Subject: Small double-sided stunt car, 200,000 sets a year

Hello,

Our toy range needs a palm-sized, double-sided radio-controlled stunt car for children from six. It must keep driving on whichever face it lands, spin on the spot and tumble. The set includes a hand transmitter and a charging lead. We expect to sell 200,000 sets a year.

The car must fit a 105 x 95 x 50 mm space in the pack and weigh no more than 160 g. We want at least 7 km/h on a hard floor and 15 minutes a charge. It should cross a 3 mm door strip either way up. It runs on a single 3.7 V lithium cell, charged from a 5 V USB-A socket, and must not drive while charging.

The transmitter takes two AA cells, is at most 110 mm wide, and works at 30 m in the open on 2.4 GHz. Besides driving and turning, it needs controls for power, lights and a demonstration run.

Children are rough. Allow for 60 N upward on one wheel in a landing, a 60 N knock on a tyre's side, a 70 N pull on a wheel or anything else fingers can grip, and a 50 N thumb on the controls. Both car and transmitter will fall 0.85 m onto hard floors. Expect dust and hair, but no water. EN 71-1 and EN 62115 apply; the AA cells may be reached only with a tool, and no fastener may come loose.

A set should cost us no more than 6 dollars to make. We are a plastics moulder with hand assembly. Our tools take two side slides at most, and the line cannot shim or adjust anything.

Regards,
Product manager, toys

## Design

**What the floor and the child ask for**

At the 160 g limit each side of the car carries 0.78 N. With friction of 0.7 and a 22.5 mm wheel radius, skidding one side takes 0.78 x 0.7 x 22.5 = 12 mN m. On a 45 mm wheel, 7 km/h is 825 rpm. Of the forces given, the landing and the side knock are the hardest, because both bend a wheel shaft; a drop can bend it further.

**Design decisions**

1. **Tyres outside the body all round.** The tyres are 45 mm across on a 50 mm wheelbase, which makes the car 95 x 85 x 45 mm. The body is 37 mm thick about the axle line, so either face clears the floor by 4 mm. The tyres also reach about 5 mm past the body's ends, so they touch first in a tumble. Wheels of 50 mm with the same 5 mm between front and rear tyres would use all of the 105 mm length and 50 mm height, with nothing left for scatter.

2. **Turning by skidding.** A steered wheel turned 20 degrees reaches 22.5 sin 20 + 9 cos 20 - 9 = 7 mm further inward. The body is only 2.5 mm from the tyre, so it would lose almost 5 mm a side, and the car still could not spin on the spot. Driving the two sides separately does both jobs without a linkage.

3. **Two motors, one a side.** Four motors would add 17 g, two more drive circuits and their cost, so the 6 dollar aim speaks against them. Each motor is a flat-can 030 type, 15.5 x 12 x 18.6 mm. The two lie across the car, 22 mm apart and facing opposite ways. The right drive is the left one turned half a turn, so both use the same parts.

4. **A 12:1 train along each side.** At 12,000 rpm the speed target allows a ratio of 14.5 at most. At 2.4 mN m stall and 72 % efficiency, skidding needs at least about 7. With 12:1 the wheels turn at 1,000 rpm and a side has 2.4 x 12 x 0.72 = 21 mN m at stall.
   - An 8-tooth pinion drives 36 teeth; a 12-tooth step then drives two 28-tooth idlers, and each idler drives a 32-tooth wheel gear. All are module 0.5.
   - Without idlers, the wheel gears would need 88 teeth to span 25 mm. That is 44 mm across, in a 37 mm body.
   - At stall the step's teeth carry 1.2 N x 9/3 = 3.6 N, about 13 MPa.
   - Nylon and acetal alternate, so no gear meshes with its own material.

5. **A gear cover that is also the bearing and the assembly tray.** The line cannot adjust gears or mesh them blind. The nylon cover therefore carries the idlers' stubs, the stepped gear's pin and both axle housings, and all of the train but the pinion is laid into it in plain view. The pinion's pointed teeth find their gaps as the chassis closes the cover.
   - Each housing reaches into the wheel, so the shaft's two bearings lie about 14 mm apart and the wheel's middle overhangs the outer one by 8 mm.
   - A 60 N landing puts 94 N on the outer bearing, or 10 MPa on its 3 x 3 mm. Plain bores carry that, and eight ball bearings are saved.

6. **Hardened 3 mm shafts.** The side knock acts 17.2 mm below the axle: 60 N x 17.2 mm = 1.03 N m, or 390 MPa in the shaft. A 4.6 mm collar behind the cover's 3.2 mm bore keeps the shaft in. The ABS rim grips 10 mm of knurled shaft.

7. **Hollow rubber tyres as the only springing.** The crown is 2.4 mm thick under 0.7 mm blocks, with 6 mm of air beneath. The beads are 0.5 mm smaller than their seat, and two keys on each seat drive them.

8. **A flat stack inside the body.** From below come the receiver board, a closed floor, the motors, a tray and the cell. One screw holds the tray, which traps both motors. The floor keeps the motor cans off the board's pins.

9. **Shells that part at axle height between the wheels.** The axle housings lie in beds along this seam, so the shells close over a finished drive. Both shells have the same outer skin, and the grille and lamp lens fit either. Four 28 mm screws from below clamp the chassis between them.

10. **Current, charging and wires.** Each motor is limited to 1.1 A, so the car draws 2.3 A at most from a cell good for 3.7 A.
    - The charge socket's return passes through the switch's off throw, so the car either runs or charges.
    - The controller's software, not yet written, is to stop a jammed motor first. Behind it, each motor comes with a breaker glued to its can, which opens at 77 °C. A resettable fuse that holds 0.5 A and is sure to trip only at 1 A fails both ways: a motor jammed at 1.1 A draws less as it heats up under the lithium cell, and long spins take about 1.1 x 12.3/20.7 = 0.65 A.
   - The fuse on the cell's line holds 1.6 A, as both motors together take 1.3 A in such a spin.
   - The motors have two-pole plugs and the cell a three-pole one, so the cell cannot be plugged into a motor's socket.
    - Motor wires rise between tray and bulkhead. No wire crosses a moving joint.
    - Car and transmitter each have a 31 mm aerial wire, a quarter wave at 2.4 GHz.

11. **A transmitter built round two AA cells.** It is 100 mm wide. Two rocking pads press four keys, and three buttons press the others. A pad's trunnions rest on the front shell, which is 2.1 mm thick there. The cell door's M2 screw has a 1.4 mm waist in a 1.7 mm hole, so its thread cannot fall back out.

**How the pieces are made**

- *Shells, chassis, rims, tray, glazing, grilles, transmitter case, pads and buttons:* injection-moulded ABS, mostly 1.2 to 1.5 mm thick and drafted. The chassis and the rim need two slides each; no tool needs more.
- *Gears and gear covers:* moulded nylon or acetal, with gates in recesses off the running faces.
- *Lamp lenses:* moulded smoked polycarbonate.
- *Aerial stub:* moulded nylon.
- *Tyres:* pressed rubber, stripped off a loose mandrel, so the bore must stretch over it.
- *Wheel shafts:* cold-headed, knurled, hardened and zinc plated; at 800,000 a year this saves turning the collar from bar.
- *Battery contacts:* stamped, bent and nickel plated, with coiled springs.
- *Boards:* etched, placed and soldered.
- *Bought:* motors, cells, gear pins, switches, plugs, lamps, screws, insert and charging lead.

**Order of assembly**

1. Press the pinions onto the motors, seat the motors in the chassis and screw the tray down.
2. Press the wheel gears onto their shafts. Lay the train in each cover, grease it, close it with the chassis and drive four screws.
3. Fit tyres to rims and press on opposite wheels in pairs. A 20.4 mm steel spacer between the shafts' inner ends takes the force, so no gear or bearing does.
4. Tape in the cell, screw on the receiver and connect the three plugs.
5. Glue grilles, glazing and lenses into the shells, then close them with four screws.
6. Build the transmitter: pads, staked face panel, buttons, board, aerial stub, wired rear half, cells and door.

For service, four screws open the car. The cell unplugs and its tape peels off.

**Check against the brief**

- *Size:* met, 95 x 85 x 45 mm in 105 x 95 x 50; transmitter 100 mm wide, of 110 allowed.
- *Mass:* car estimated at 137 g; to be weighed. My 200 g budget for the whole set is missed: 137 + about 90 + 10 = about 237 g. The brief limits only the car, so that budget must be corrected.
- *Speed:* 1,000 rpm gives 8.5 km/h at rated motor load; to be tested on a floor.
- *Driving on either face:* met, with 4 mm under the body. On its side the car rests on flat tyre ridges and can't drive off; domed hubs, for which the pack leaves 5 mm a side, must prevent that.
- *Spin and tumble:* 21 mN m at stall against 12 to skid; to be tested on carpet. The tumble isn't shown: tipping over two wheels by drive takes friction of about 25/22.5 = 1.1, not 0.7. What a reversal adds must be worked out; if too little, grip or balance must change.
- *Running time:* 0.25 Ah at an estimated 0.7 A gives 21 minutes; to be tested.
- *3 mm strip, either face:* clearance met, with 4 mm; the climb itself is to be tested.
- *3.7 V cell, USB charging, no driving on charge:* met.
- *30 m range:* to be tested.
- *Power, lights, demonstration run:* a button for each; what they do awaits the software.
- *60 N landing and side knock:* the hardened shaft at 390 of about 750 MPa and the outer bearing at 10 of moist nylon's 40 or so hold by calculation; the inner bearing, the rim's hub, the cover's screws and the tyre's deflection are to be tested.
- *70 N pull:* the collar bears on the cover at about 12 MPa; the rim's grip on its knurl, the cover's screws and the other grippable parts are to be tested.
- *50 N thumb:* 25 N a trunnion at the pad's middle; at its edge a key can take 50 x 12.4/7 = 89 N before the skirt lands on the shell. If the switch bears less, the skirt must land sooner; there and on the buttons, to be tested.
- *0.85 m drops:* to be tested. I estimate 1.4 N m on a shaft that bears about 2, which is a thin margin.
- *AA cells behind a tool:* met by a screwed door, whose screw stays in it. Whether the door and all the screws hold through prying and drops is to be tested. The rest of EN 71-1 and EN 62115 is to be tested.
- *Two slides, no adjustment:* met.
- *6 dollars:* not costed; parts must be quoted and hand work timed before release. Two motors, plain bores, shared left and right parts, and lenses and grilles common to both faces serve it.

Weak spot still open:

- The charging plug leaves 4.8 mm of its body outside the shell, where it can be knocked. It needs a shorter plug or a deeper socket, or proof that socket and board bear the knock.

Weak spots to settle before release (the model still lacks the better closing-off of the gears):

- Only lapped edges keep dirt out of the gears, so fine dust will get in. The train must be run in dust and hair, and be better closed off if it wears or clogs.
- The breakers' 77 °C is chosen, not proven. With the software disabled and a motor left jammed, the breaker must keep the cell from overheating, even as it cools, closes and opens again. It must not open in a long spin. If it fails either test, another trip temperature or place on the can has to be found.
- A long spin must not trip the cell's fuse or the software either. The fuse holds less than 1.6 A in a warm body, and the software is to stop a motor that draws over 0.65 A for 2 s, which is what the spin takes at 160 g. That limit must go up, yet stay under a hot jammed motor's current, and the fuse's warm rating must exceed 1.3 A. Both are to be tested with the car warm.

design.py (build123d, millimetres) builds the pieces and their assembly, and ends with product, the parts list, where each made piece names the folder of its shop programs. Its other words: bodies: what moves as one, the first standing still; joins: how the copies of a body hold; joints: a tree, each at 0 in the pose drawn; holds_by: the pair that keeps a setting, or hand, or load; couples: gears, screws, belts and cables; followers: pushed along until they touch; rolls: how it runs on the floor; cables: drawn only; order: each copy with the way it comes from, and how far; show: about six seconds of the product at work; set: formed after fitting; along: threaded on before the wire is fixed; beside: lies by the product; yearly: how many are made in a year; spec: the ratings, loads, sizes and flows of such a product; turn: leaves its place by turning; drives: what moves each axis. Part 1 of 3:

FILE: design.py
"""Double-sided radio-controlled stunt car, with its transmitter and its charging lead.

The car's pieces are laid out from the middle of its body, at axle height: x along it, y across it. Front is +x, the lower shell's nose.
The left drive is the right one turned half a turn about z; the lower shell lies half a turn about y from the upper.
"""

import functools
import math

from build123d import *


# ---------------------------------------------------------------- the car as a whole
LENGTH, WIDTH, HEIGHT = 95, 85, 45
TYRE_R, TYRE_W = HEIGHT / 2, 18
AXLE_X = (LENGTH - HEIGHT) / 2
WHEEL_Y = (WIDTH - TYRE_W) / 2
WALL = 1.2
DRAFT = 0.6  # degrees, on bosses, ribs and bores
SCREW_D, PILOT_D, CLEAR_D, HEAD_ROOM_D = 2, 1.6, 2.2, 4.2  # thread-forming screws
BOSS_D = 4

# ---------------------------------------------------------------- shells: nose at -x, tail at +x
BODY_L, BODY_W = 83, 44
SEAM_Z = 6  # the nose hangs this far past the axles, and the tail stops as far short of them
SEAM_STEP = (31, 35)  # the seam changes level behind the wheels
PLAN = [(0, 22), (11, 22), (21, 21.9), (28, 21.8), (33, 21.6), (36.4, 20.8), (38.8, 18.6), (40.1, 14.5), (41.1, 7.5), (41.5, 0)]  # a quarter of the outline
NOSE_LEAN, SIDE_LEAN = 0.13, 0.02
BELT = [(-44, 3), (-39, 5.3), (-34, 7.9), (-28, 10.4), (-21, 12.1), (-12, 12.9), (0, 13.2), (12, 13.2), (22, 13), (29, 12.2), (34, 10.1), (38, 7.8), (41, 6.5), (44, 6)]  # x, height of the shoulder
CAMBER, BELT_R = 1.4, 0.9
CABIN_FOOT = 3
CABIN = [(-40, 9, 7.5, 2), (-38, 12.8, 10.9, 2), (-35, 16, 13.3, 2.1), (-30, 18.4, 15.4, 2.4), (-22, 19.5, 17.4, 2.9), (-12, 19.8, 18.3, 3.3), (0, 19.9, 18.5, 3.6),
         (12, 19.9, 18.4, 3.8), (22, 19.9, 17.7, 4), (30, 19.7, 16, 4.3), (37, 18.9, 12.9, 4.6), (43, 17.2, 9.2, 4.6)]  # x, half width, crown, fullness
TAIL_FACE = [(40.7, 5, 6.2), (34.3, -4, 21)]  # x on the centre line, sweep at the sides, z
ARCH_HALF, ARCH_TOP, ARCH_FULL, ARCH_X, ARCH_LEAN, ARCH_R = 11.4, 10.3, 2.6, -42.1, 0.06, 1.1  # the grille's surround
GRILLE_HALF, GRILLE_TOP, GRILLE_LOW = 8.5, 7.4, -4
LAMP_Y, LAMP_Z = (11.7, 16.4), (-4.4, 3.2)
BROW_Y, BROW_H, BROW_PROUD = 10, 1.4, 0.5  # a bar runs from the surround along each lamp window
CORNER_Y, CORNER_Z, CORNER_SUNK = (18.2, 20.2), (-4.2, -0.2), 0.3  # a sunk panel beside each lamp window
BUMPER_H, BUMPER_PROUD = 1.2, 0.35  # a bead round the tail's rim
WINDSCREEN = [(-21.5, 0), (-21.9, 3.5), (-23.7, 6.5), (-28.7, 9.3), (-33, 10.6), (-36.4, 11.2), (-37.4, 7.5), (-37.8, 0)]
SIDE_WINDOW = [(-33.2, 15.2), (-32.8, 12.6), (-29, 11.9), (-24, 11.2), (-17.6, 10.5), (-9.5, 10.1), (-2, 9.9), (5, 9.8), (5, 10.95), (-0.5, 11.1), (-6.7, 11.5),
               (-13.5, 12.2), (-16, 13.1), (-16.9, 15), (-17.3, 17.7), (-25, 17.3), (-30, 16.4)]
TROUGH = [(-0.9, 0), (-0.6, 3.5), (1.4, 6), (7, 6.6), (21, 6.5), (30, 6), (36, 5.3), (39.9, 4.9)]  # the engine cover's opening
TROUGH_TOP = [(-4.2, 0), (-3.7, 4.7), (-0.8, 7.9), (7, 8.5), (21, 8.3), (30, 7.6), (36, 6.2), (40, 5.3)]  # its flare, half a millimetre over the roof
LAP_L, LAP_H = 36, 1  # tongue and rebate along the seam
BED_PLAY, BED_SLOT = 0.2, 0.25  # room round an axle housing, and more along the car, for the covers' scatter and swelling
TOWER_X, TOWER_Y = 21, 8.5  # four screws from below clamp the chassis between the shells
TOWER_LOW, TOWER_HIGH, TOWER_SCREW_L = -11.8, 9.3, 28
WELL_X, WELL_L, WELL_W, WELL_Z = 10, 12, 15, -15.6  # sunk panel for the switch and the charge socket

# ---------------------------------------------------------------- glazing, lamp lens and grille
GLASS_SUNK, GLASS_GAP, GLUE_GAP, LINER_T = 0.2, 0.1, 0.05, 1.2
LINER = [(-34, 0), (-34, 13.5), (-28, 15.5), (-15, 16), (-8, 13.6), (7, 12.6), (12, 8.6), (35, 7.2), (35, 0)]  # the web that ties the panes together
ENGINE = [(-1.5, 17.2, 5.4, 16.7, 6.9), (20, 18.1, 3.7, 16.2, 6.9), (28.4, 17.4, 4.6, 14.9, 6.4), (37.7, 12.3, 5, 11.4, 5.5), (39.7, 8.1, 4.8, 7.9, 5.3)]  # x, ridge height, its half width, eaves height, their half width
ENGINE_CROWN = (0.1, 0.1, 0.4, 0.7, 0.1)  # how far the ridge arches at each of these
GLASS_LOW, ENGINE_LOW, GLASS_LIP_X = 6.9, 7.4, -35.2
RIDGE = [(1, 4.1), (19.6, 2.8)]  # raised panel on the engine cover: x, half width
RIDGE_H = 0.4
RAILS, RAIL_W, RAIL_H = [(4, 5), (19.2, 3.7)], 0.6, 0.3  # a rib on each side of that panel: x, y
LENS_HALF, LENS_Z, LENS_T = 17, (-5.2, 4), 1.35
MESH_PITCH, MESH_PIT, MESH_DEEP, BADGE_D, BADGE_Z = 1.2, 0.8, 0.3, 2.6, 0.4
GRILLE_SUNK, GRILLE_FLANGE, GRILLE_T = 0.7, 0.8, 0.9

# ---------------------------------------------------------------- wheels: z along the axle, outward from the tyre's middle
RIM_R, RIM_BACK_R, RIM_BORE_R, SEAT_R, SEAT_Z = 14, 15.3, 10.2, 13.2, 6.6
RIM_FACE, SPOKE_Z, SPOKE_T, SPOKES = 7.9, (5.3, 6.3), 2, 8
BARREL_T = 1.3
HUB_R, HUB_TOP, HUB_BORE_R = 3.1, 6.7, 1.6
HUB_END, HUB_END_R = -5.9, 3.3  # the hub grips 10 of the shaft
SPOKE_RIB, SPOKE_RIB_T = [(3, -2.5), (4, -2.5), (6.4, 1.2), (12.2, 2)], 1.3  # r, z of the edge of a rib behind each spoke
NUT_RING_R, NUT_D, NUT_H = 4.7, 1.4, 0.9
NUT_WEB = (2.6, 0.7, 0.5)  # a web between each two nuts
BEAD_GRIP = 0.25  # the tyre is stretched this much onto its seat
RIM_KEY = (0.6, 2.4)  # height, width
TREADS = 14
CARCASS = (21.8, (21.3, 4.4), (17.2, 8.7))  # radius at the crown; r, z where the shoulder begins and where it ends
TREAD_TOP = (TYRE_R, (22, 4.6), (18.3, 8.7))
TREAD_ROOT = (21.2, (20.7, 4.2), (17.6, 7.8))
LINING = (19.4, (19.15, 2.5), (16.2, 5))
CROWN_BLOCK = [(-0.7, -2.2), (1.3, -2.2), (0.7, 2.2), (-1.3, 2.2)]  # round the tyre, along the axle
SIDE_BLOCKS = [[(-1.6, -2.9), (0.6, -2.9), (2.7, -5), (1.3, -5.8)], [(3, -4.9), (5, -4.7), (6.9, -0.9), (4.9, -0.8)]]  # each has a twin half a turn about the crown block
LUG_TILT, LUG_AT = 45, (20.4, 7.4)
SHOULDER_LUGS = [[(-3.3, 2.4), (-1.7, 1.7), (-1.1, 0), (1.4, 0), (2.2, 1.3), (4, 1.8), (3.2, -2.4), (-1.9, -2.4)], [(4.7, 0.6), (6.1, 0.6), (6, -2.4), (4.3, -2.4)]]  # round the tyre, up the shoulder
LUG_SHIFT = 0.8

# ---------------------------------------------------------------- drive, all
MODULE, PRESSURE_ANGLE, BACKLASH = 0.5, 20, 0.1
PINION_Z, CROWN_Z, STEP_Z, IDLER_Z, WHEEL_GEAR_Z = 8, 36, 12, 28, 32
SHIFT = {PINION_Z: 0.45, CROWN_Z: -0.55, STEP_Z: 0.25, IDLER_Z: -0.25, WHEEL_GEAR_Z: 0.1}  # the first mesh has 0.13 of backlash and 0.2 at its roots
ADDENDUM = {PINION_Z: 0.85, CROWN_Z: 1.05, STEP_Z: 1, IDLER_Z: 1.1, WHEEL_GEAR_Z: 1}  # long enough to stay in mesh with all the play taken up
RATIO = CROWN_Z / PINION_Z * WHEEL_GEAR_Z / STEP_Z
MOTOR_X = MODULE * (PINION_Z + CROWN_Z) / 2
IDLER_X = MODULE * (STEP_Z + IDLER_Z) / 2
SIDE_Y = 10.5  # inner face of the chassis's side plates, where the motors seat
PLATE_Y = SIDE_Y + 1.35
INNER_Y, OUTER_Y, COVER_Y = 12.15, 14.9, 17.5  # first plane of gears, second plane, inner face of the cover
INNER_W, FACE_W, END_FLOAT = 2, 2.2, 0.15  # the planes stay 0.45 apart with all float taken up
TOOTH_LEAD, GATE_SUNK = 0.4, 0.4  # the pinion's teeth end in points, and its gate lies in a recess
CASE_R, CASE_HALF, CASE_FLAT, CASE_T = 9.9, 11, 18, 1
CASE_SCREW = (17, 7.8)
SHAFT_D, JOURNAL_D, SHAFT_FIT, BEARING_PLAY = 3, 2, 0.03, 0.2  # a tumble bends the shaft with 1.4 N m, and it bears 2; its inner end is the thinner journal
SHAFT_Y = (10.2, 37.6)
COLLAR_D, COLLAR_T = 4.6, 0.9
GEAR_HUB_Y, GEAR_HUB_D = 13, 5.6
HOUSING_D, HOUSING_Y, HOUSING_TAPER = 8, WHEEL_Y + HUB_END - 0.5, 5  # it passes between the shells, and reaches into the wheel
HOUSING_FOOT = (17.6, 1.8)  # diameter and height of the cone that spreads its load
STUB_D, PIN_D, PIN_L, PIN_GRIP, PIN_FIT = 3, 2, 12, 2, 0.06  # the stepped gear's pin is pressed into the cover
PIN_Y = COVER_Y + PIN_GRIP - PIN_L
MOTOR_D, MOTOR_FLATS, MOTOR_L = 15.5, 12, 18.6  # flat-can motor, size 030
MOTOR_BOSS_D, MOTOR_BOSS_H, MOTOR_SHAFT_D, MOTOR_SHAFT_L = 5, 1.2, 1.5, 3.7  # the shaft ends 0.7 short of the idler and its stub
PINION_Y = SIDE_Y + MOTOR_SHAFT_L - INNER_W  # a flat anvil presses it flush with the shaft's end
MOTOR_TAG = (4.8, 2.6)
BREAKER, BREAKER_TURN = (1.1, 3, 6), 30  # thickness, width and length of the heat-tripped breaker; degrees up the can's inner side, under the tray
MOTOR_RPM, MOTOR_RATED, MOTOR_STALL, GEAR_EFFICIENCY = 12000, 0.0006, 0.0024, 0.72  # under load at 3.7 V; N m

# ---------------------------------------------------------------- chassis and electrics, all
FLOOR_Z = -MOTOR_FLATS / 2 - WALL
CRADLE_PLAY, CRADLE_TOP = 0.15, 2.2
BULKHEAD_T, BULKHEAD_TOP = 1.8, 7.3  # the motors' wires pass over it
TRAY_Z, TRAY_HALF = MOTOR_FLATS / 2, 17
CELL_L, CELL_W, CELL_T, TAPE_T = 31.5, 20, 6, 0.4  # high-rate pouch cell 602030 with its protection board
BOARD_L, BOARD_W, BOARD_T, BOARD_Z = 68, 20.4, 1, -9.2  # BOARD_Z: its upper face; the chips face down
BOARD_CORNER = (4.6, 6)  # cut off along and across
BOARD_SCREW_X = 22.4
CROPPED = BOARD_T + 1  # the pins of the switch and the charge socket are cut to this, and end 1 under the chassis's floor
SOCKET_X, SOCKET_Y, SOCKET_PITCH, SOCKET, SOCKET_H, PLUG_H = 27.2, 6, 2, (5.9, 4.5), 6, 8  # JST PH, 2 poles
SOCKETS = {"left motor": (SOCKET_X, -SOCKET_Y), "right motor": (-SOCKET_X, SOCKET_Y)}
CELL_SOCKET_AT, CELL_PITCH, CELL_SOCKET = (SOCKET_X, 4.3), 2.5, (10, 3.8)  # JST EH, 3 poles: its plug fits no motor's socket
LAMP_AT, LAMP_AIM, LED_PITCH = (31.6, 2.9), 55, 2.54  # each lamp is turned outward, toward its window
SWITCH_AT, SWITCH_PITCH, SWITCH_TRAVEL = (WELL_X, -3.8), 2.5, 2
CHARGE_AT, CHARGE_PLUG, CHARGE_SOCKET_H, CHARGE_DEPTH = (WELL_X, 3.4), (5.2, 4.2), 7.5, 3.5  # 4.8 of the plug's body stays outside the shell
AERIAL_AT = (-28, -7)
PIN_HOLE_D = 0.9

# ---------------------------------------------------------------- transmitter: from between its pads, on its parting; z out of its face
# It is sized round two AA cells, and the lead by its USB plug
TX_PLAN = [(0, 21.2, 1.2), (14.6, 21.2, 1.2), (16, 23.3, 1.4), (21, 23.6, 1.8), (26.5, 22.6, 2.2), (32.4, 19.9, 2.6), (33.6, 17.8, 2.6), (40, 11.5, 4.5), (45, 2.5, 7),
           (48.5, -9, 8.5), (50, -20, 8.5), (49, -29, 7.5), (45, -35.3, 7), (38.5, -37.7, 6.8), (31, -36, 6), (24.5, -31.5, 3.8), (20, -27.4, 1.6), (0, -27.2, 1.6)]  # x, y, how far the edge rolls over
TX_CREASES = (1, 2, 5, 6, 16)
EDGE_FILL = {3: 0.3, 4: 0.7, 5: 0.8, 6: 0.7, 7: 0.3, 15: 0.3}  # at these points of the plan the edge rolls further inside, and keeps its wall at the shoulders and the grips' roots
TX_FACE, TX_BACK, TX_WALL, FACE_EXTRA = 10, -19.2, 1.5, 0.6
GRIP_PANEL = [(52, -18.4), (44.4, -17.6), (43.6, -16.6), (42.7, -4), (40.2, 6), (40.8, 7.2), (47, 9.5), (54, -4)]
SHOULDER_STEP, SHOULDER_FADE = [(32.2, 21), (33.2, 14.5), (35.4, 9.5), (37, 3), (46, 3), (46, 21)], (3.5, 2.3)  # the face steps down beside each shoulder; y where the step begins, and its slope
SHOULDER_NOTCH = (19.2, 26.1, 6)  # x, y, diameter
COLLAR, PLINTH, LEDGE = (9.4, 8, 25.5), (21, 9, 22.6), (23, 6, -28.2)  # diameters and end y; width, depth and end y
PANEL_T, PANEL_BEAD, PANEL_BLEND = 1.3, 0.8, 1.5
STAKE_D, STAKE_HEAD, STAKE_R, STAKE_TURNS = 1.8, (3.2, 0.7), 14, (115, 225, 335)  # three pegs under each ring are heat-staked behind the face
PANEL_TOP = [(14.2, 19.5), (16.9, 14.6)]
PANEL_TAB_W, PANEL_TAB_Y, PANEL_LOBE = 14.5, -24.3, (-5.3, 7.5)
PAD_X, PAD_R, RING_R, RING_Z = 20, 12.4, 15.2, 13.2
PAD_TOP, PAD_VEE, ARROW, ARROW_H = 13.6, 0.08, (11, 4, 10.2), 0.8  # the arrow's base, and its base and tip from the middle
TRUNNION_D, TRUNNION_L, TRUNNION_IN, PLUNGER_D, PLUNGER_AT = 2, 1.4, 9.7, 2.6, 7
TRUNNION_PLAY, NOTCH_W = 0.1, 3  # a side in the shell's cradles; the panel's notches only roof the trunnions
BUTTON_Y, BUTTON_L, BUTTON_W, BUTTON_TOP = -20.2, 10, 5.6, 12.6
PILOT_LAMP_Y = 3
STUB_BODY_D, STUB_TIP_D, STUB_NECK_D, STUB_Y = 7.4, 4.6, 5.8, (18.4, 30.4, 32.4, 38.8)
STUB_FLANGE_D, STUB_BORE_D, AERIAL_SAG = 7, (3.2, 2.7), 0.95  # the wire lies this far off the stub's axis, so that the flange can pass the bed
KEY_W, KEY_BODY_H, KEY_H, KEY_D, KEY_TRAVEL, KEY_SPAN, KEY_LEGS = 6, 3.5, 5, 3.5, 0.25, 9, 4.5  # tactile switch
KEY_GAP, KEY_SPARE = 0.2, 0.3  # play before a key is touched, and stroke in hand once it has bottomed
KEYS = {"forward": (-PAD_X, PLUNGER_AT), "back": (-PAD_X, -PLUNGER_AT), "left": (PAD_X - PLUNGER_AT, 0), "right": (PAD_X + PLUNGER_AT, 0),
        "on": (-PAD_X, BUTTON_Y), "lights": (0, BUTTON_Y), "demo": (PAD_X, BUTTON_Y)}
PAD_ROCK = round(math.degrees((KEY_GAP + KEY_TRAVEL) / PLUNGER_AT), 2)
TX_BOARD_X, TX_BOARD_Y, TX_BOARD_T, TX_BOARD_Z = 32.5, (-24.6, 11.5), 1.6, 2.2  # TX_BOARD_Z: its upper face
TX_SOCKET_AT, TX_BOARD_TAB = (-35.5, -6), (7, 10)  # the cells' lead plugs in under a tab of the board, beside the bay
TX_BOARD_SCREWS = [(s * x, y) for x, y in ((29.2, -19.5), (7.5, 8)) for s in (1, -1)]
TX_SCREWS = [(s * x, y) for x, y in ((36.5, -26), (21, 16.4)) for s in (1, -1)]
TX_SPIGOT, TX_SCREW_Z = -1, -2.4
AA_D, AA_L = 14.3, 50.3  # cell IEC R6
BAY_X, BAY_Y, BAY_HALF, BAY_TOP, BAY_WALL = 27.8, -6, 15, -3, 2
AA_Y, AA_Z = (BAY_Y - 7.4, BAY_Y + 7.4), -10.4
SCOOP_AT, SCOOP_D, SCOOP_Z, NAIL_GAP = (9, BAY_Y + BAY_HALF), 15, -7.4, 2.2  # a fingertip's way under the cells; the door leaves its edge open for a nail
DOOR_T, DOOR_LAP, DOOR_SCREW_X, DOOR_SEAT_Z, TONGUE_W = 1.4, 1, 33, -17.3, 5
DOOR_SCREW_L, WAIST_D, WAIST_L, CAPTIVE_D = 8, 1.4, 5.6, 1.7  # the M2 thread forms its way through the door once, and then can't fall back out
INSERT_D, INSERT_L, INSERT_SUNK = 3, 4, 2.6  # it goes in from inside, against a shoulder; the thread leaves it before it meets the door
CONTACT_T, CONTACT_W, CONTACT_H, TAIL_W = 0.3, 9, 12.9, 2.4
TAIL_L = (6.4, 3.4)  # a terminal's tail takes its wire well clear of the plastic; the link's
RAMP_L, RAMP_ANGLE = 1.3, 30  # each plate's edge is bent back into the wall, and leads the cell in
DIMPLE_D, DIMPLE_H = 2.6, 0.5  # meets a cell's cap or centres its spring; it lies behind the lips, where a reversed cell can't touch it
TONGUE_T = 1.4
SPRING_D, SPRING_WIRE, SPRING_COILS, SPRING_FREE = 4.6, 0.4, 5, 9
SPRING_L = 2 * (BAY_X - CONTACT_T) - DIMPLE_H - AA_L
TX_AERIAL_AT = (0, 9.6)

# ---------------------------------------------------------------- charging lead: on the floor, y up its length
CHARGER_X, CHARGER_Y, CHARGER_W, CHARGER_H = 15, (-20.5, 10.5, 16.5), 15, 8
CHARGER_LAMPS = [(1, -3), (0, -5)]  # pinholes over its lamps
USB_W, USB_H, USB_L = 12, 4.5, 12  # USB type A
CHARGE_PLUG_AT, CHARGE_PLUG_L, LEAD_D = (-16, 25), 9, 1.5
HANK = [(14, 24, 3), (7.5, 28.6, 2.6), (0.5, 25, 2.4), (-2.4, 15, 2.4), (-1.3, 1, 2.4), (3, -15, 1), (2.6, -23.5, 0.8), (-4, -28, 0.8), (-10, -22.5, 0.8), (-8.4, -13, 0.8), (-3.7, 1, 0.8),
        (-5, 16, 0.8), (-5, 27.5, 0.8), (0, 32.8, 0.8), (5, 27.5, 0.8), (2.9, 15, 0.8), (-0.6, 1, 0.8), (1.4, -15, 2.4), (1, -22, 2.4), (-4, -26.4, 2.4), (-8.8, -21.5, 2.4), (-7, -12.5, 2.4),
        (-2.9, 1, 2.4), (-5.6, 14, 2.4), (-5.8, 22.5, 4), (-0.8, 27.6, 4), (4.2, 22.5, 4), (1.8, 13, 3.2), (-2.1, 1, 3.8), (-4.6, -12, 4), (-8, -18.6, 4), (-13.6, -20.4, 3), (-19, -14, 1.4), (-19.8, -3, 0.8), (-17.4, 10, 1)]
TIE_AT = (-2.1, 1, 2.9)

# ---------------------------------------------------------------- frames, and where the three lie on the floor
UP, DOWN = (Align.CENTER, Align.CENTER, Align.MIN), (Align.CENTER, Align.CENTER, Align.MAX)
ACROSS = Rotation(-90, 0, 0)  # turns a piece's z into the car's y
SIDES = (Rotation(0, 0, 0), Rotation(0, 0, 180))  # left, right
CAR = Location((0, 0, TYRE_R))
TRANSMITTER = Location((55, -109, -TX_BACK), 40)
LEAD = Location((108, -46, 0), 40)


# ================================================================ shared shapes
def blend(rows, x):
    """The row at x, on a smooth curve through the given rows."""
    k = max(0, min(len(rows) - 2, sum(row[0] <= x for row in rows) - 1))

    def slope(i):
        a, b = rows[max(i - 1, 0)], rows[min(i + 1, len(rows) - 1)]
        return [(v - u) / (b[0] - a[0]) for u, v in zip(a, b)]

    h = rows[k + 1][0] - rows[k][0]
    t = (x - rows[k][0]) / h
    return [(1 + 2 * t) * (1 - t) ** 2 * a + t * (1 - t) ** 2 * h * p + t * t * (3 - 2 * t) * b + t * t * (t - 1) * h * q
            for a, b, p, q in zip(rows[k], rows[k + 1], slope(k), slope(k + 1))]


def oval(half, high, full, turn):
    """A point of a full-cornered ellipse; turn runs from 0 to pi over its top."""
    c, s = math.cos(turn), math.sin(turn)
    r = (abs(c) ** full + abs(s) ** full) ** (-1 / full)
    return half * r * c, high * r * s


def shrunk(points, inset):
    """A closed anticlockwise outline, moved inward by one distance or by one for each point."""
    out = []
    for k, (a, b, c) in enumerate(zip(points[-1:] + points[:-1], points, points[1:] + points[:1])):
        u, v = (Vector(b) - Vector(a)).normalized(), (Vector(c) - Vector(b)).normalized()
        way = (u + v) * ((inset[k] if isinstance(inset, list) else inset) / max(1 + u.dot(v), 0.3))
        out.append((b[0] - way.Y, b[1] + way.X))
    return out


def outline(points, corners=()):
    """A closed curve through the points, smooth but for the numbered corners."""
    points = [Vector(p) for p in points]
    if not corners:
        return Wire([Edge.make_spline(points, periodic=True)])
    runs = [(points * 2)[a:b + 1] for a, b in zip(corners, [*corners[1:], corners[0] + len(points)])]
    return Wire([Edge.make_spline(run) if len(run) > 2 else Edge.make_line(*run) for run in runs])


def spanned(shape):
    """The same shape, its free-form faces cubic with two spans or more each way, which is far quicker to cut."""
    for face in shape.faces().filter_by(GeomType.BSPLINE):
        surface = face.geom_adaptor()
        u0, u1, v0, v1 = surface.Bounds()
        surface.IncreaseDegree(max(surface.UDegree(), 3), max(surface.VDegree(), 3))
        if surface.NbUKnots() == 2:
            surface.InsertUKnot((u0 + u1) / 2, 1, 1e-9)
        if surface.NbVKnots() == 2:
            surface.InsertVKnot((v0 + v1) / 2, 1, 1e-9)
    return shape


def lofted(sections, ruled=False):
    return spanned(Solid.make_loft(sections, ruled or len(sections) == 2))


def swept(wire, way):
    if wire.edges().filter_by(GeomType.BSPLINE):
        return lofted([wire, wire.moved(Location(way))])
    return Solid.extrude(Face(wire), way)


def prism(wire, low, high):
    return swept(wire.moved(Location((0, 0, low))), (0, 0, high - low))


def peg(d, start, end, draft=DRAFT):
    """A boss or core pin along z, d across at its start and drafted toward its end."""
    length = abs(end - start)
    seat = Plane((0, 0, start), x_dir=(1, 0, 0), z_dir=(0, 0, end - start))
    return Solid.make_cone(d / 2, d / 2 - length * math.tan(math.radians(draft)), length, seat)


def rib(length, width, start, end, draft=DRAFT):
    """A block along z, length x width at its start and drafted toward its end."""
    less = 2 * abs(end - start) * math.tan(math.radians(draft))
    return Solid.make_loft([Wire.make_rect(length - d, width - d, Plane.XY.offset(z)) for d, z in ((0, start), (less, end))], True)


def lead_in(d, z, way, size=0.3):
    """The chamfer at the mouth of a bore of diameter d, which runs from z along way."""
    return peg(d + 2 * size, z, z + way * (size + 0.1), 45)


def hollow(outer, inner, z):
    """The wall between two bodies, open below z: their faces, closed by a flat rim."""
    faces, rims = [], []
    for body in (outer, inner):
        rim, *rest = body.split(Plane.XY.offset(z)).faces().sort_by(lambda face: face.bounding_box(optimal=False).max.Z)
        faces += rest
        rims.append(rim.outer_wire())
    return Solid(Shell([*faces, Face(rims[0], rims[1:])]))


def spots(x, y):
    return [(sx * x, sy * y) for sx in (1, -1) for sy in (1, -1)]


# ================================================================ the body's skin; inset gives the surface that far inside it
def plan_ring(height, inset):
    """Once round the flanks, at a height that depends on the place in plan."""
    half = PLAN[::-1] + [(-x, y) for x, y in PLAN[1:]]
    steps = [math.dist(a, b) for a, b in zip(half, half[1:])]
    edges = []
    for side in (1, -1):
        points = []
        for x, y in half:
            z = height(x, y)
            end = NOSE_LEAN * (z + SEAM_Z) if x < 0 else SIDE_LEAN * (z - SEAM_Z)
            points.append(Vector(x * (1 - 2 * (inset + end) / BODY_L), side * y * (1 - 2 * (inset + SIDE_LEAN * z) / BODY_W), z))
        pace = points[1].Y / steps[0]
        edges.append(Edge.make_spline(points[::side], [(0, pace, 0), (0, -pace, 0)], parameters=[sum(steps[:k]) for k in range(len(half))], scale=False))
    return Wire(edges)


@functools.cache
def flanks(inset):
    return lofted([plan_ring(lambda x, y: z, inset) for z in (-8, 8)])


@functools.cache
def tub(inset):
    """The flanks, the rounded belt line and the shoulder that runs in under the cabin."""
    def ring(inward, rise):
        def height(x, y):
            x *= 1 - 2 * (inward + (1.6 if x < 0 else 0)) / BODY_L
            z, fall = blend(BELT, x)[1], blend(BELT, x + 0.5)[1] - blend(BELT, x - 0.5)[1]
            return z + CAMBER * (1 - ((y - math.copysign(inward, y) * abs(2 * y / BODY_W)) / (BODY_W / 2)) ** 2) + rise - inset * math.hypot(1, fall)
        return plan_ring(height, inward)

    foot, crest = plan_ring(lambda x, y: -7.5 - inset, inset), plan_ring(lambda x, y: 13 - inset, 15)
    belt = [ring(inset, 0)] if inset else [ring(BELT_R * (1 - math.cos(t)), BELT_R * (math.sin(t) - 1)) for t in (0, 0.5, 1, 1.5)]
    bands = [[foot, belt[0]], [belt[-1], ring(7, 0)], [ring(7, 0), crest]] + [belt] * (not inset)
    faces = [face for rings in bands for face in Shell.make_loft(rings, len(rings) == 2).faces()]
    return spanned(Solid(Shell([Face(foot), Face(crest), *faces])))


def cabin_point(x, turn, inset=0):
    def at(x, turn):
        _, half, crown, full = blend(CABIN, x)
        y, z = oval(half, crown - CABIN_FOOT, full, turn)
        return Vector(x, y, CABIN_FOOT + z)

    normal = (at(x, turn + 0.01) - at(x, turn - 0.01)).cross(at(x + 0.3, turn) - at(x - 0.3, turn)).normalized()
    return at(x, turn) - Vector(0, normal.Y, normal.Z) * (inset / (1 - normal.X ** 2))


def roof_z(x, y):
    _, half, crown, full = blend(CABIN, x)
    return CABIN_FOOT + (crown - CABIN_FOOT) * (1 - abs(y / half) ** full) ** (1 / full)


@functools.cache
def cabin(inset):
    """The dome from the windscreen to the raked tail."""
    start, sections = CABIN[0][0] + 0.8 * inset, []
    for k in range(23):
        x = start + (CABIN[-1][0] - start) * (0.4 * k / 22 + 0.6 * (k / 22) ** 1.6)
        points = [cabin_point(x, math.pi * j / 16, inset) for j in range(17)]
        sections.append(Wire([Edge.make_spline(points, parameters=list(range(17))), Edge.make_line(points[-1], points[0])]))
    x0, sweep0, _ = TAIL_FACE[0]
    limits = []
    for x, sweep, z in ((x0 - 2, sweep0 + 2, CABIN_FOOT - 1), *TAIL_FACE):
        x -= 1.12 * inset
        corners = [(x - sweep, 24, z), (-50, 24, z), (-50, -24, z), (x - sweep, -24, z)]
        limits.append(Wire([Edge.make_three_point_arc(corners[3], (x, 0, z), corners[0]), *Wire.make_polygon(corners, False).edges()]))
    return lofted(sections).intersect(lofted(limits, True)).solid()


def nose_plane(depth=0):
    """The face of the grille's surround: x to the right as seen from ahead, y up from the axles, z forward."""
    return Plane((ARCH_X + ARCH_LEAN * SEAM_Z + depth, 0, 0), x_dir=(0, -1, 0), z_dir=(-1, 0, ARCH_LEAN))


def shield(half, top, low, foot):
    """The outline of the grille and of its surround: an arch that springs at foot, on legs down to low."""
    points = [(y, foot + z) for y, z in (oval(half, top - foot, ARCH_FULL, math.pi * j / 12) for j in range(13))]
    leg = [(half + 0.02 * t * (foot - low), foot - t * (foot - low)) for t in (1, 0.5)]
    points = [Vector(p) for p in (*leg, *points, *[(-y, z) for y, z in leg[::-1]])]
    return Wire([Edge.make_spline(points, parameters=list(range(len(points)))), Edge.make_line(points[-1], points[0])])


@functools.cache
def arch(inset):
    """The grille's surround, with a rounded lip."""
    def ring(less, depth):
        return nose_plane(depth) * shield(ARCH_HALF - less, ARCH_TOP - less, -8.5 - inset, -3)

    if inset:
        return swept(ring(inset, inset), (8, 0, 0))
    lip = [ring(ARCH_R * (1 - math.sin(t)), ARCH_R * (1 - math.cos(t))) for t in (math.radians(a) for a in (12, 30, 48, 66, 84))]
    return lofted(lip).fuse(lofted([lip[-1], ring(-0.1, 8)]))


@functools.cache
def skin(inset):
    with BuildPart() as body:
        add(tub(inset))
        add(cabin(inset))
        add(arch(inset))
    return body.part


def under_seam(lift=0):
    """All that lies beyond a shell's rim."""
    near, far = SEAM_STEP
    with BuildPart() as room:
        with BuildSketch(Plane.XZ):
            Polygon((-70, -30), (70, -30), (70, SEAM_Z + lift), (far, SEAM_Z + lift), (near, lift), (-near, lift), (-far, lift - SEAM_Z), (-70, lift - SEAM_Z), align=None)
        extrude(amount=50, both=True)
        with BuildSketch(Plane.XZ):  # beds for the axle housings
            with Locations((AXLE_X, 0), (-AXLE_X, 0)):
                SlotCenterToCenter(2 * BED_SLOT, HOUSING_D + 2 * (BED_PLAY + lift))
        extrude(amount=HOUSING_Y, both=True)
    return room.part


def panes(inset):
    """The windscreen and both side windows, seen from above."""
    screen = WINDSCREEN + [(x, -y) for x, y in WINDSCREEN[-2:0:-1]]
    side = shrunk(SIDE_WINDOW, inset)
    wires = [outline(shrunk(screen, inset), (5, 9)), *(outline([(x, s * y) for x, y in side], (0, 1, 7, 8, 14)) for s in (1, -1))]
    return [prism(wire, GLASS_LOW, 25) for wire in wires]


def trough_ring(half, z, inset=0):
    points = shrunk([(x, y) for x, y in half[::-1]] + [(x, -y) for x, y in half[1:]], inset)
    points = [Vector(x, y, z(x, y)) for x, y in points]
    steps = [math.dist(a, b) ** 0.7 for a, b in zip(TROUGH, TROUGH[1:])]
    steps = steps[::-1] + steps
    return Wire([Edge.make_spline(points, parameters=[sum(steps[:k]) for k in range(len(points))]), Edge.make_line(points[-1], points[0])])


def nose_bars(across, high, inset=0):
    """A bar on each side, that runs out through the nose."""
    (y0, y1), (z0, z1) = across, high
    return [Solid.make_box(14, y1 - y0 - 2 * inset, z1 - z0 - 2 * inset, Plane((-49, y + inset, z0 + inset))) for y in (y0, -y1)]


def nose_openings(inset):
    """The two lamp windows and the grille's opening."""
    lamps = nose_bars(LAMP_Y, LAMP_Z, inset)
    mouth = nose_plane(-7) * shield(GRILLE_HALF - inset, GRILLE_TOP - inset, GRILLE_LOW + inset, -1.5)
    return lamps, swept(mouth, (7 + WALL + 0.3, 0, 0))


# ================================================================ shells
@functools.cache
def shell_wall():
    """What both shells share: the hollow skin with its windows."""
    with BuildPart() as shell:
        add(hollow(skin(0), skin(WALL), -SEAM_Z - 1))
        with BuildPart():  # the brows and the tail's bead
            add(nose_bars((BROW_Y, LAMP_Y[1]), (LAMP_Z[1], LAMP_Z[1] + BROW_H)))
            add(flanks(-BROW_PROUD), mode=Mode.INTERSECT)
            with BuildPart():
                with Locations((SEAM_STEP[1] + 0.2, 0, SEAM_Z - 0.5)):
                    Box(10, BODY_W + 2, BUMPER_H + 0.5, align=(Align.MIN, Align.CENTER, Align.MIN))
                add(flanks(-BUMPER_PROUD), mode=Mode.INTERSECT)
            add(flanks(WALL / 2), mode=Mode.SUBTRACT)
        with BuildPart(mode=Mode.SUBTRACT):
            add(nose_bars(CORNER_Y, CORNER_Z))
            add(flanks(CORNER_SUNK), mode=Mode.SUBTRACT)
        lamps, mouth = nose_openings(0)
        add([*panes(0), trough(), *lamps, mouth], mode=Mode.SUBTRACT)
        add(case_rooms(BED_PLAY), mode=Mode.SUBTRACT)  # the shoulder is relieved over the gear cases
    return shell.part


@functools.cache
def trough():
    """The engine cover's opening, flared at the top."""
    rings = [trough_ring(TROUGH, lambda x, y: SEAM_Z + 0.3), trough_ring(TROUGH, lambda x, y: roof_z(x, y) - 0.9),
             trough_ring(TROUGH_TOP, lambda x, y: roof_z(x, y) + 0.5), trough_ring(TROUGH_TOP, lambda x, y: 22)]
    return lofted(rings, True)


@functools.cache
def make_upper_shell():
    with BuildPart() as shell:
        add(shell_wall())
        with BuildPart():  # screw bosses
            for x, y in spots(TOWER_X, TOWER_Y):
                with Locations((x, y)):
                    add(peg(BOSS_D + 0.2, 18, TOWER_HIGH))
                    add([peg(PILOT_D + 0.05, TOWER_HIGH, roof_z(x, y) - WALL - 0.25, 0.5), lead_in(PILOT_D, TOWER_HIGH, 1)], mode=Mode.SUBTRACT)
            add(cabin(WALL - 0.15), mode=Mode.INTERSECT)
        add(under_seam(), mode=Mode.SUBTRACT)
        Box(LAP_L + 0.4, BODY_W - WALL + 0.1, 2 * LAP_H + 0.2, mode=Mode.SUBTRACT)  # rebate
    return shell.part


def well_room(grow=0):
    """The lower shell's sunk panel, in that shell's own frame."""
    with BuildPart() as room:
        with BuildSketch(Plane((-WELL_X, 0, -WELL_Z - grow))):
            RectangleRounded(WELL_L + 2 * grow, WELL_W + 2 * grow, 1.5 + grow)
        extrude(amount=6, taper=-1)
    return room.part


@functools.cache
def make_lower_shell():
    """The upper shell's skin, with the screw wells and the switch panel."""
    with BuildPart() as shell:
        add(shell_wall())
        with BuildPart():
            with Locations(*spots(TOWER_X, TOWER_Y)):
                add(peg(HEAD_ROOM_D + 2, 19, -TOWER_LOW))
            add(well_room(1.1))
            add(cabin(GLASS_SUNK), mode=Mode.INTERSECT)
        with Locations(*spots(TOWER_X, TOWER_Y)):
            add(peg(HEAD_ROOM_D + 0.1, 19, WALL - TOWER_LOW), mode=Mode.SUBTRACT)
            Cylinder(CLEAR_D / 2, 40, mode=Mode.SUBTRACT)
        add(well_room(), mode=Mode.SUBTRACT)
        with BuildSketch(Plane.XY.offset(-WELL_Z)):
            with Locations((-SWITCH_AT[0], SWITCH_AT[1])):
                RectangleRounded(SWITCH_TRAVEL + 3, 2.5, 0.4)
            with Locations((-CHARGE_AT[0], CHARGE_AT[1])):
                RectangleRounded(CHARGE_PLUG[0] + 2, CHARGE_PLUG[1] + 2, 0.6)
        extrude(amount=2, both=True, mode=Mode.SUBTRACT)
        with BuildPart(mode=Mode.SUBTRACT):
            add(under_seam())
            Box(LAP_L, BODY_W - WALL - 0.1, 2 * LAP_H, mode=Mode.SUBTRACT)  # tongue
    return shell.part


def engine_cover(inset):
    """The faceted cover that runs from the roof down to the tail; inset gives the room under it."""
    sections = []
    for k, (x, ridge, ridge_half, eaves, eaves_half) in enumerate(ENGINE):
        x -= inset * (-3, 0, 0.3, 0.8, 1.2)[k]
        drop, low = inset * (1, 1, 1, 0.8, 0.2)[k], ENGINE_LOW - 2 * inset
        half = [(eaves_half - 1.3 * inset, low), (eaves_half - 1.4 * inset, eaves - 0.6 * drop), (ridge_half - 0.4 * inset - inset * (k > 2), ridge - drop)]
        sides = Wire.make_polygon([(x, -y, z) for y, z in half[::-1]] + [(x, y, z) for y, z in half], False)
        sections.append(Wire([*sides.edges(), Edge.make_three_point_arc(sides @ 1, (x, 0, ridge - drop + ENGINE_CROWN[k]), sides @ 0)]))
    return lofted(sections, True)


def on_ridge(rise, *stations):
    """A strip on the engine cover's ridge; each station is x, y and its width."""
    (x0, z0, *_), (x1, z1, *_) = ENGINE[:2]
    return Solid.make_loft([Wire.make_rect(width, 2 * rise, Plane((x, y, z0 + (z1 - z0) * (x - x0) / (x1 - x0)), x_dir=(0, 1, 0), z_dir=(1, 0, 0))) for x, y, width in stations], True)


def case_rooms(grow):
    """The room that the two gear cases take."""
    room = Solid.extrude(case_outline(-grow).face().moved(Location((0, 0, SIDE_Y - grow))), (0, 0, COVER_Y + CASE_T - 0.4 - SIDE_Y + 2 * grow))
    return [room.moved(side * ACROSS) for side in SIDES]


def under_glazing(grow):
    """The room under the web; it leaves a stout lip at the windscreen's foot."""
    return cabin(WALL + GLUE_GAP + LINER_T - grow).split(Plane((GLASS_LIP_X - grow, 0, GLASS_LOW), z_dir=(1, 0, -0.1)))


@functools.cache
def glazing_blank():
    """Windscreen, side windows and engine cover in one moulding, tied by a web that lies under the roof."""
    with BuildPart() as glazing:
        with BuildSketch(Plane.XY.offset(GLASS_LOW)):
            Polygon(*LINER[1:-1], *[(x, -y) for x, y in LINER[-2:0:-1]], align=None)
        extrude(amount=20, dir=(0, 0, 1))
        add(cabin(WALL + GLUE_GAP), mode=Mode.INTERSECT)
        with BuildPart():
            add(panes(GLASS_GAP))
            add(cabin(GLASS_SUNK), mode=Mode.INTERSECT)
        with BuildPart():
            add(engine_cover(0))
            add(on_ridge(RIDGE_H, *[(x, 0, 2 * half) for x, half in RIDGE]))
            add([on_ridge(RAIL_H, *[(x, s * y, RAIL_W) for x, y in RAILS]) for s in (1, -1)])
            add(prism(trough_ring(TROUGH, lambda x, y: 0, GLASS_GAP + 0.05), 0, 25), mode=Mode.INTERSECT)
        add(under_glazing(0), mode=Mode.SUBTRACT)
        add(engine_cover(WALL), mode=Mode.SUBTRACT)
        add(case_rooms(BED_PLAY), mode=Mode.SUBTRACT)
    return glazing.part


@functools.cache
def make_upper_glazing():
    with BuildPart() as glazing:
        add(glazing_blank())
        with Locations(*spots(TOWER_X, TOWER_Y)):  # the shell's bosses pass through
            Cylinder(BOSS_D / 2 + 0.2, 50, mode=Mode.SUBTRACT)
    return glazing.part


@functools.cache
def make_lower_glazing():
    with BuildPart() as glazing:
        add(glazing_blank())
        with Locations(*spots(TOWER_X, TOWER_Y)):  # the screw wells and the switch panel pass through
            Cylinder(HEAD_ROOM_D / 2 + 1.15, 50, mode=Mode.SUBTRACT)
        with BuildSketch():
            with Locations((-WELL_X, 0)):
                RectangleRounded(WELL_L + 2.6, WELL_W + 2.6, 2.8)
        extrude(amount=25, mode=Mode.SUBTRACT)
    return glazing.part


@functools.cache
def make_lamp_lens():
    """A strip behind the nose, whose two raised panels fill the lamp windows. It is smoked to pass a third of the light, and frosted at the back: black when unlit, and aglow with its lamps."""
    with BuildPart() as lens:
        with BuildSketch(Plane.YZ.offset(-45)):
            with Locations((0, sum(LENS_Z) / 2)):
                RectangleRounded(2 * LENS_HALF, LENS_Z[1] - LENS_Z[0], 0.5)
        extrude(amount=12)
        add(flanks(WALL + GLUE_GAP), mode=Mode.INTERSECT)
        with BuildPart():
            add(nose_openings(GLASS_GAP)[0])
            add(flanks(2 * GLASS_SUNK), mode=Mode.INTERSECT)
        add(flanks(WALL + GLUE_GAP + LENS_T), mode=Mode.SUBTRACT)
        with Locations(nose_plane(WALL + 2 * GLUE_GAP + GRILLE_T)):  # a flat behind the grille
            Box(2 * (GRILLE_HALF + GRILLE_FLANGE + 1), 20, 3, align=UP, mode=Mode.SUBTRACT)
    return lens.part


@functools.cache
def make_grille():
    """Built on its own face: z forward, with the face of the surround at z = 0. It is black, with silver on its lattice."""
    back, foot = -WALL - GLUE_GAP, -1.5
    with BuildPart() as grille:
        add(prism(shield(GRILLE_HALF + GRILLE_FLANGE, GRILLE_TOP + GRILLE_FLANGE, GRILLE_LOW - GRILLE_FLANGE, foot), back - GRILLE_T, back))
        add(prism(shield(GRILLE_HALF - 0.15, GRILLE_TOP - 0.15, GRILLE_LOW + 0.15, foot), back, -GRILLE_SUNK))
        field = Face(shield(GRILLE_HALF - 0.4, GRILLE_TOP - 0.4, GRILLE_LOW + 0.4, foot))
        places = [Location((0, BADGE_Z, -GRILLE_SUNK), 45) * place for place in GridLocations(MESH_PITCH, MESH_PITCH, 17, 17).local_locations]
        with Locations(*[place for place in places if field.is_inside((place.position.X * 1.04, place.position.Y * 1.04))]):
            Box(MESH_PIT, MESH_PIT, 2 * MESH_DEEP, mode=Mode.SUBTRACT)
        with Locations((0, BADGE_Z)):
            add(peg(BADGE_D, -GRILLE_SUNK - MESH_DEEP - 0.1, 0.25 - GRILLE_SUNK, 5))
    return grille.part


# ================================================================ wheels
def over_crown(crown, shoulder, end):
    """A section's line from sidewall to sidewall: a flat arc between two rounder ones."""
    with BuildLine() as line:
        top = ThreePointArc((shoulder[0], -shoulder[1]), (crown, 0), shoulder)
        TangentArc(shoulder, end, tangent=top % 1)
        TangentArc(top @ 0, (end[0], -end[1]), tangent=-(top % 0))
    return line.line


@functools.cache
def tread_pitch():
    """The blocks of one pitch, standing at +x."""
    with BuildPart() as band:
        with BuildSketch(Plane.XZ):
            with BuildLine():
                add([over_crown(*TREAD_TOP), over_crown(*TREAD_ROOT)])
                for s in (1, -1):
                    Line(*[(r, s * z) for r, z in (TREAD_TOP[2], TREAD_ROOT[2])])
            make_face()
        revolve(axis=Axis.Z, revolution_arc=80)
    with BuildPart() as blocks:
        for twin in (0, 180):
            with Locations(Rotation(twin, 0, 0)):
                for block in [CROWN_BLOCK] * (not twin) + SIDE_BLOCKS:
                    round_by = sum(u for u, _ in block) / len(block)
                    seat = Plane.YZ.rotated((0, 0, math.degrees(round_by / TYRE_R)))
                    add(seat * prism(Wire.make_polygon([(u - round_by, v) for u, v in block]), 19, 24))
                for lug in SHOULDER_LUGS:
                    round_by = sum(u for u, _ in lug) / len(lug)
                    seat = Rotation(0, 0, math.degrees((round_by + LUG_SHIFT) / LUG_AT[0])) * Location((LUG_AT[0], 0, -LUG_AT[1])) * Rotation(0, LUG_TILT, 0) * Plane.YZ.location
                    add(prism(Wire.make_polygon([(u - round_by, v) for u, v in lug]), -2.5, 2).moved(seat))
        add(band.part.rotate(Axis.Z, -40), mode=Mode.INTERSECT)
    return blocks.part


@functools.cache
def make_tyre():
    bore, side, bead = SEAT_R - BEAD_GRIP, TYRE_W / 2, LINING[2][1]
    with BuildPart() as tyre:
        with BuildSketch(Plane.XZ):
            with BuildLine():
                add([over_crown(*CARCASS), over_crown(*LINING)])
                for s, flange in ((1, RIM_R + 0.1), (-1, RIM_BACK_R + 0.1)):
                    Polyline(*[(r, s * z) for r, z in [LINING[2], (bore, bead), (bore, SEAT_Z), (flange, SEAT_Z), (flange, 7.7)]])
                    ThreePointArc((flange, s * 7.7), (0.6 * flange + 0.4 * 16.6, s * 8.4), (16.6, s * 8.8))
                    Polyline(*[(r, s * z) for r, z in [(16.6, 8.8), (16.7, side), (17.1, side), CARCASS[2]]])  # the ridge round the sidewall
            make_face()
        revolve(axis=Axis.Z)
        with GridLocations(2 * SEAT_R, 1, 2, 1):  # notches for the rim's two keys
            Box(2 * RIM_KEY[0] + 0.1, RIM_KEY[1], TYRE_W, mode=Mode.SUBTRACT)
        add([tread_pitch().rotate(Axis.Z, 360 * k / TREADS, transform=True) for k in range(TREADS)])
    return tyre.part


def spoke_rib():
    """It ties the hub to a spoke and the barrel, and carries the wheel's tilt."""
    (inner, foot), outer, top = SPOKE_RIB[0], SPOKE_RIB[-1][0], SPOKE_Z[1] - SPOKE_T + 0.1
    with BuildPart() as web:
        with BuildSketch(Plane.XZ):
            Polygon(*SPOKE_RIB, (outer, top), (inner, top), align=None)
        extrude(amount=SPOKE_RIB_T, both=True)
        add(rib(4 * outer, SPOKE_RIB_T, top, foot), mode=Mode.INTERSECT)
    return web.part

@functools.cache
def make_rim():
    low, high = SPOKE_Z
    shaft_end, barrel, bore = SHAFT_Y[1] - WHEEL_Y, SEAT_R - BARREL_T, (SHAFT_D - SHAFT_FIT) / 2
    with BuildPart() as rim:
        with BuildSketch(Plane.XZ):  # hub and dished web
            Polygon((0.65, shaft_end), (bore, shaft_end), (bore, HUB_END + 0.4), (bore + 0.3, HUB_END), (HUB_END_R, HUB_END), (HUB_END_R + 0.15, low - SPOKE_T),
                    (5.8, low - SPOKE_T), (RIM_BORE_R + 0.4, high - SPOKE_T), (RIM_BORE_R + 0.4, high), (5.9, low), (5.6, low - 0.4), (HUB_R + 0.6, low - 0.4),
                    (HUB_R, HUB_TOP - 0.2), (HUB_R - 0.2, HUB_TOP), (HUB_BORE_R + 0.1, HUB_TOP), (HUB_BORE_R - 0.1, shaft_end + 0.9), (0.65, shaft_end + 0.9), align=None)
        revolve(axis=Axis.Z)
        with BuildSketch() as window:
            Polygon((4.1, 0), (11.5, -3.75), (11.5, 3.75), align=None)
            fillet(window.vertices().sort_by(Axis.X)[0], 1.6)
        pane = extrude(amount=10, mode=Mode.PRIVATE)
        with PolarLocations(0, SPOKES, start_angle=180 / SPOKES):
            add(pane, mode=Mode.SUBTRACT)
        with BuildSketch(Plane.XZ):  # barrel, with a groove for each of the tyre's beads
            outer = [(RIM_BORE_R, high - SPOKE_T - 0.3), (RIM_BORE_R + 0.05, RIM_FACE - 0.8), (RIM_R - 0.4, RIM_FACE), (RIM_R, RIM_FACE - 0.3), (RIM_R, SEAT_Z), (SEAT_R, SEAT_Z)]
            groove = [(SEAT_R, SEAT_Z - 1.7), (SEAT_R + 0.7, SEAT_Z - 1.8), (SEAT_R + 0.7, SEAT_Z - 2.7), (SEAT_R - 0.05, SEAT_Z - 2.9)]
            inner = [(SEAT_R, -SEAT_Z), (RIM_BACK_R, -SEAT_Z), (RIM_BACK_R, 0.3 - RIM_FACE), (RIM_BACK_R - 0.4, -RIM_FACE), (barrel + 0.1, 0.5 - RIM_FACE), (barrel - 0.1, high - SPOKE_T - 0.6)]
            Polygon(*outer, *groove, *[(r, -z) for r, z in groove[::-1]], *inner, align=None)
        revolve(axis=Axis.Z)
        with Locations(*[(x, 0, z) for x, z in spots(SEAT_R, SEAT_Z - 0.9)]):  # keys that drive the tyre's beads
            Box(2 * RIM_KEY[0], RIM_KEY[1], 1.9)
        with PolarLocations(0, SPOKES):
            add(spoke_rib())
        with PolarLocations(NUT_RING_R, SPOKES):
            add(peg(NUT_D, low - 0.5, low - 0.4 + NUT_H, 10))  # mock wheel nuts
        with PolarLocations(NUT_RING_R - 0.3, SPOKES, start_angle=180 / SPOKES):
            add(rib(*NUT_WEB[:2], low - 0.5, low - 0.4 + NUT_WEB[2], 5))
        with Locations((0, 0, RIM_FACE - 0.45)):
            with PolarLocations(RIM_BORE_R + 0.9, SPOKES):
                Box(1, 2.2, 0.9, mode=Mode.SUBTRACT)  # a mark on the flange at each spoke
    return rim.part


# ================================================================ drive; gears and covers have z along the axles
def teeth(count, less=0):
    """The outline of an involute gear, with a tooth on +x; less makes its teeth thinner and shorter."""
    pitch, shift, angle = MODULE * count / 2, SHIFT[count], math.radians(PRESSURE_ANGLE)
    base, root = pitch * math.cos(angle), pitch - MODULE * (1.35 - shift)
    tip = pitch + MODULE * (shift + ADDENDUM[count]) - less
    thick = MODULE * (math.pi / 2 + 2 * shift * math.tan(angle)) - BACKLASH / 2 - less

    def flank(r, middle, side):
        roll = math.acos(min(base / r, 1))
        turn = middle + side * (thick / (2 * pitch) + math.tan(angle) - angle - math.tan(roll) + roll)
        return Vector(r * math.cos(turn), r * math.sin(turn))

    start, edges = max(base, root), []
    radii = (start, 0.6 * start + 0.4 * tip, tip)
    for k in range(count):
        middle, after = 2 * math.pi * k / count, 2 * math.pi * (k + 1) / count
        edges += [Edge.make_three_point_arc(*(flank(r, middle, side) for r in radii)) for side in (-1, 1)]
        edges.append(Edge.make_line(flank(tip, middle, -1), flank(tip, middle, 1)))
        gap = [flank(r, middle, 1) for r in sorted({start, root}, reverse=True)] + [flank(r, after, -1) for r in sorted({start, root})]
        edges += Wire.make_polygon(gap, False).edges()
    return Face(Wire(edges))


def web_recess(count, hub_d):
    """The ring between a gear's hub and its rim; the gate lies in it."""
    with BuildSketch() as ring:
        Circle(MODULE * count / 2 - 2.1)
        Circle(hub_d / 2, mode=Mode.SUBTRACT)
    return ring.sketch


@functools.cache
def make_pinion():
    full, bore = INNER_W - TOOTH_LEAD, MOTOR_SHAFT_D - 0.05
    with BuildPart() as pinion:
        extrude(teeth(PINION_Z), amount=full)
        loft([teeth(PINION_Z, less).moved(Location((0, 0, z))) for less, z in ((0, full), (TOOTH_LEAD, INNER_W))], ruled=True)
        add([peg(2.7, 0, GATE_SUNK, 5), lead_in(bore, GATE_SUNK, 1, 0.1)], mode=Mode.SUBTRACT)
        Cylinder(bore / 2, 3 * INNER_W, mode=Mode.SUBTRACT)
    return pinion.part


@functools.cache
def make_stepped_gear():
    crown, top = INNER_W, COVER_Y - END_FLOAT - INNER_Y
    with BuildPart() as gear:
        extrude(teeth(CROWN_Z), amount=crown)
        extrude(web_recess(CROWN_Z, 4.6), amount=1, mode=Mode.SUBTRACT)
        extrude(teeth(STEP_Z).moved(Location((0, 0, crown))), amount=top - crown - 0.2)
        add(peg(4.2, 0, PLATE_Y + END_FLOAT - INNER_Y))  # thrust faces
        add(peg(4.2, top - 0.2, top))
        Cylinder(PIN_D / 2 + 0.08, 3 * top, mode=Mode.SUBTRACT)
        add(lead_in(PIN_D + 0.16, top, -1), mode=Mode.SUBTRACT)
    return gear.part


@functools.cache
def make_idler():
    top = COVER_Y - END_FLOAT - OUTER_Y
    with BuildPart() as gear:
        extrude(teeth(IDLER_Z), amount=FACE_W)
        extrude(web_recess(IDLER_Z, 5.6).moved(Location((0, 0, WALL))), amount=FACE_W, mode=Mode.SUBTRACT)
        add(peg(5.2, FACE_W, top))
        Cylinder(STUB_D / 2 + 0.08, 3 * top, mode=Mode.SUBTRACT)
        add(lead_in(STUB_D + 0.16, top, -1), mode=Mode.SUBTRACT)
    return gear.part


@functools.cache
def make_wheel_gear():
    seat = COVER_Y - END_FLOAT - COLLAR_T - OUTER_Y
    with BuildPart() as gear:
        extrude(teeth(WHEEL_GEAR_Z), amount=FACE_W)
        with Locations((0, 0, WALL)):
            Cylinder(MODULE * WHEEL_GEAR_Z / 2 - 2.1, FACE_W, align=(Align.CENTER, Align.CENTER, Align.MIN), mode=Mode.SUBTRACT)
        add(peg(GEAR_HUB_D, WALL, seat))  # the shaft's collar stops on this
        add(peg(GEAR_HUB_D, 0, GEAR_HUB_Y - OUTER_Y))
        Cylinder((SHAFT_D - SHAFT_FIT) / 2, 10, mode=Mode.SUBTRACT)
        add(lead_in(SHAFT_D - SHAFT_FIT, seat, -1), mode=Mode.SUBTRACT)
    return gear.part


def shaft_profile():
    """r, z from the inner end; knurled under the gear and under the rim."""
    r, length, collar = SHAFT_D / 2, SHAFT_Y[1] - SHAFT_Y[0], COVER_Y - END_FLOAT - SHAFT_Y[0]
    journal, step = JOURNAL_D / 2, GEAR_HUB_Y - SHAFT_Y[0]
    return [(0, 0), (journal - 0.3, 0), (journal, 0.3), (journal, step), (r, step + 0.8), (r, collar - COLLAR_T), (COLLAR_D / 2, collar - COLLAR_T), (COLLAR_D / 2, collar), (r, collar),
            (r, length - 0.3), (r - 0.3, length), (0, length)]


@functools.cache
def make_wheel_shaft():
    with BuildPart() as shaft:
        with BuildSketch(Plane.XZ):
            Polygon(*shaft_profile(), align=None)
        revolve(axis=Axis.Z)
    return shaft.part


def case_outline(inset):
    """Round about each wheel gear, and higher between them for the stepped gear and the screws."""
    r, corner = CASE_R - inset, Vector(CASE_FLAT, CASE_HALF - inset)
    reach = corner - Vector(AXLE_X, 0)
    turn = math.atan2(reach.Y, reach.X) - math.acos(r / reach.length)
    x, y = AXLE_X + r * math.cos(turn), r * math.sin(turn)
    with BuildSketch() as shape:
        with BuildLine():
            for s in (1, -1):
                Polyline((x, s * y), (corner.X, s * corner.Y), (-corner.X, s * corner.Y), (-x, s * y))
                ThreePointArc((s * x, y), (s * (AXLE_X + r), 0), (s * x, -y))
        make_face()
    return shape.sketch


CASE_SCREWS = spots(*CASE_SCREW)
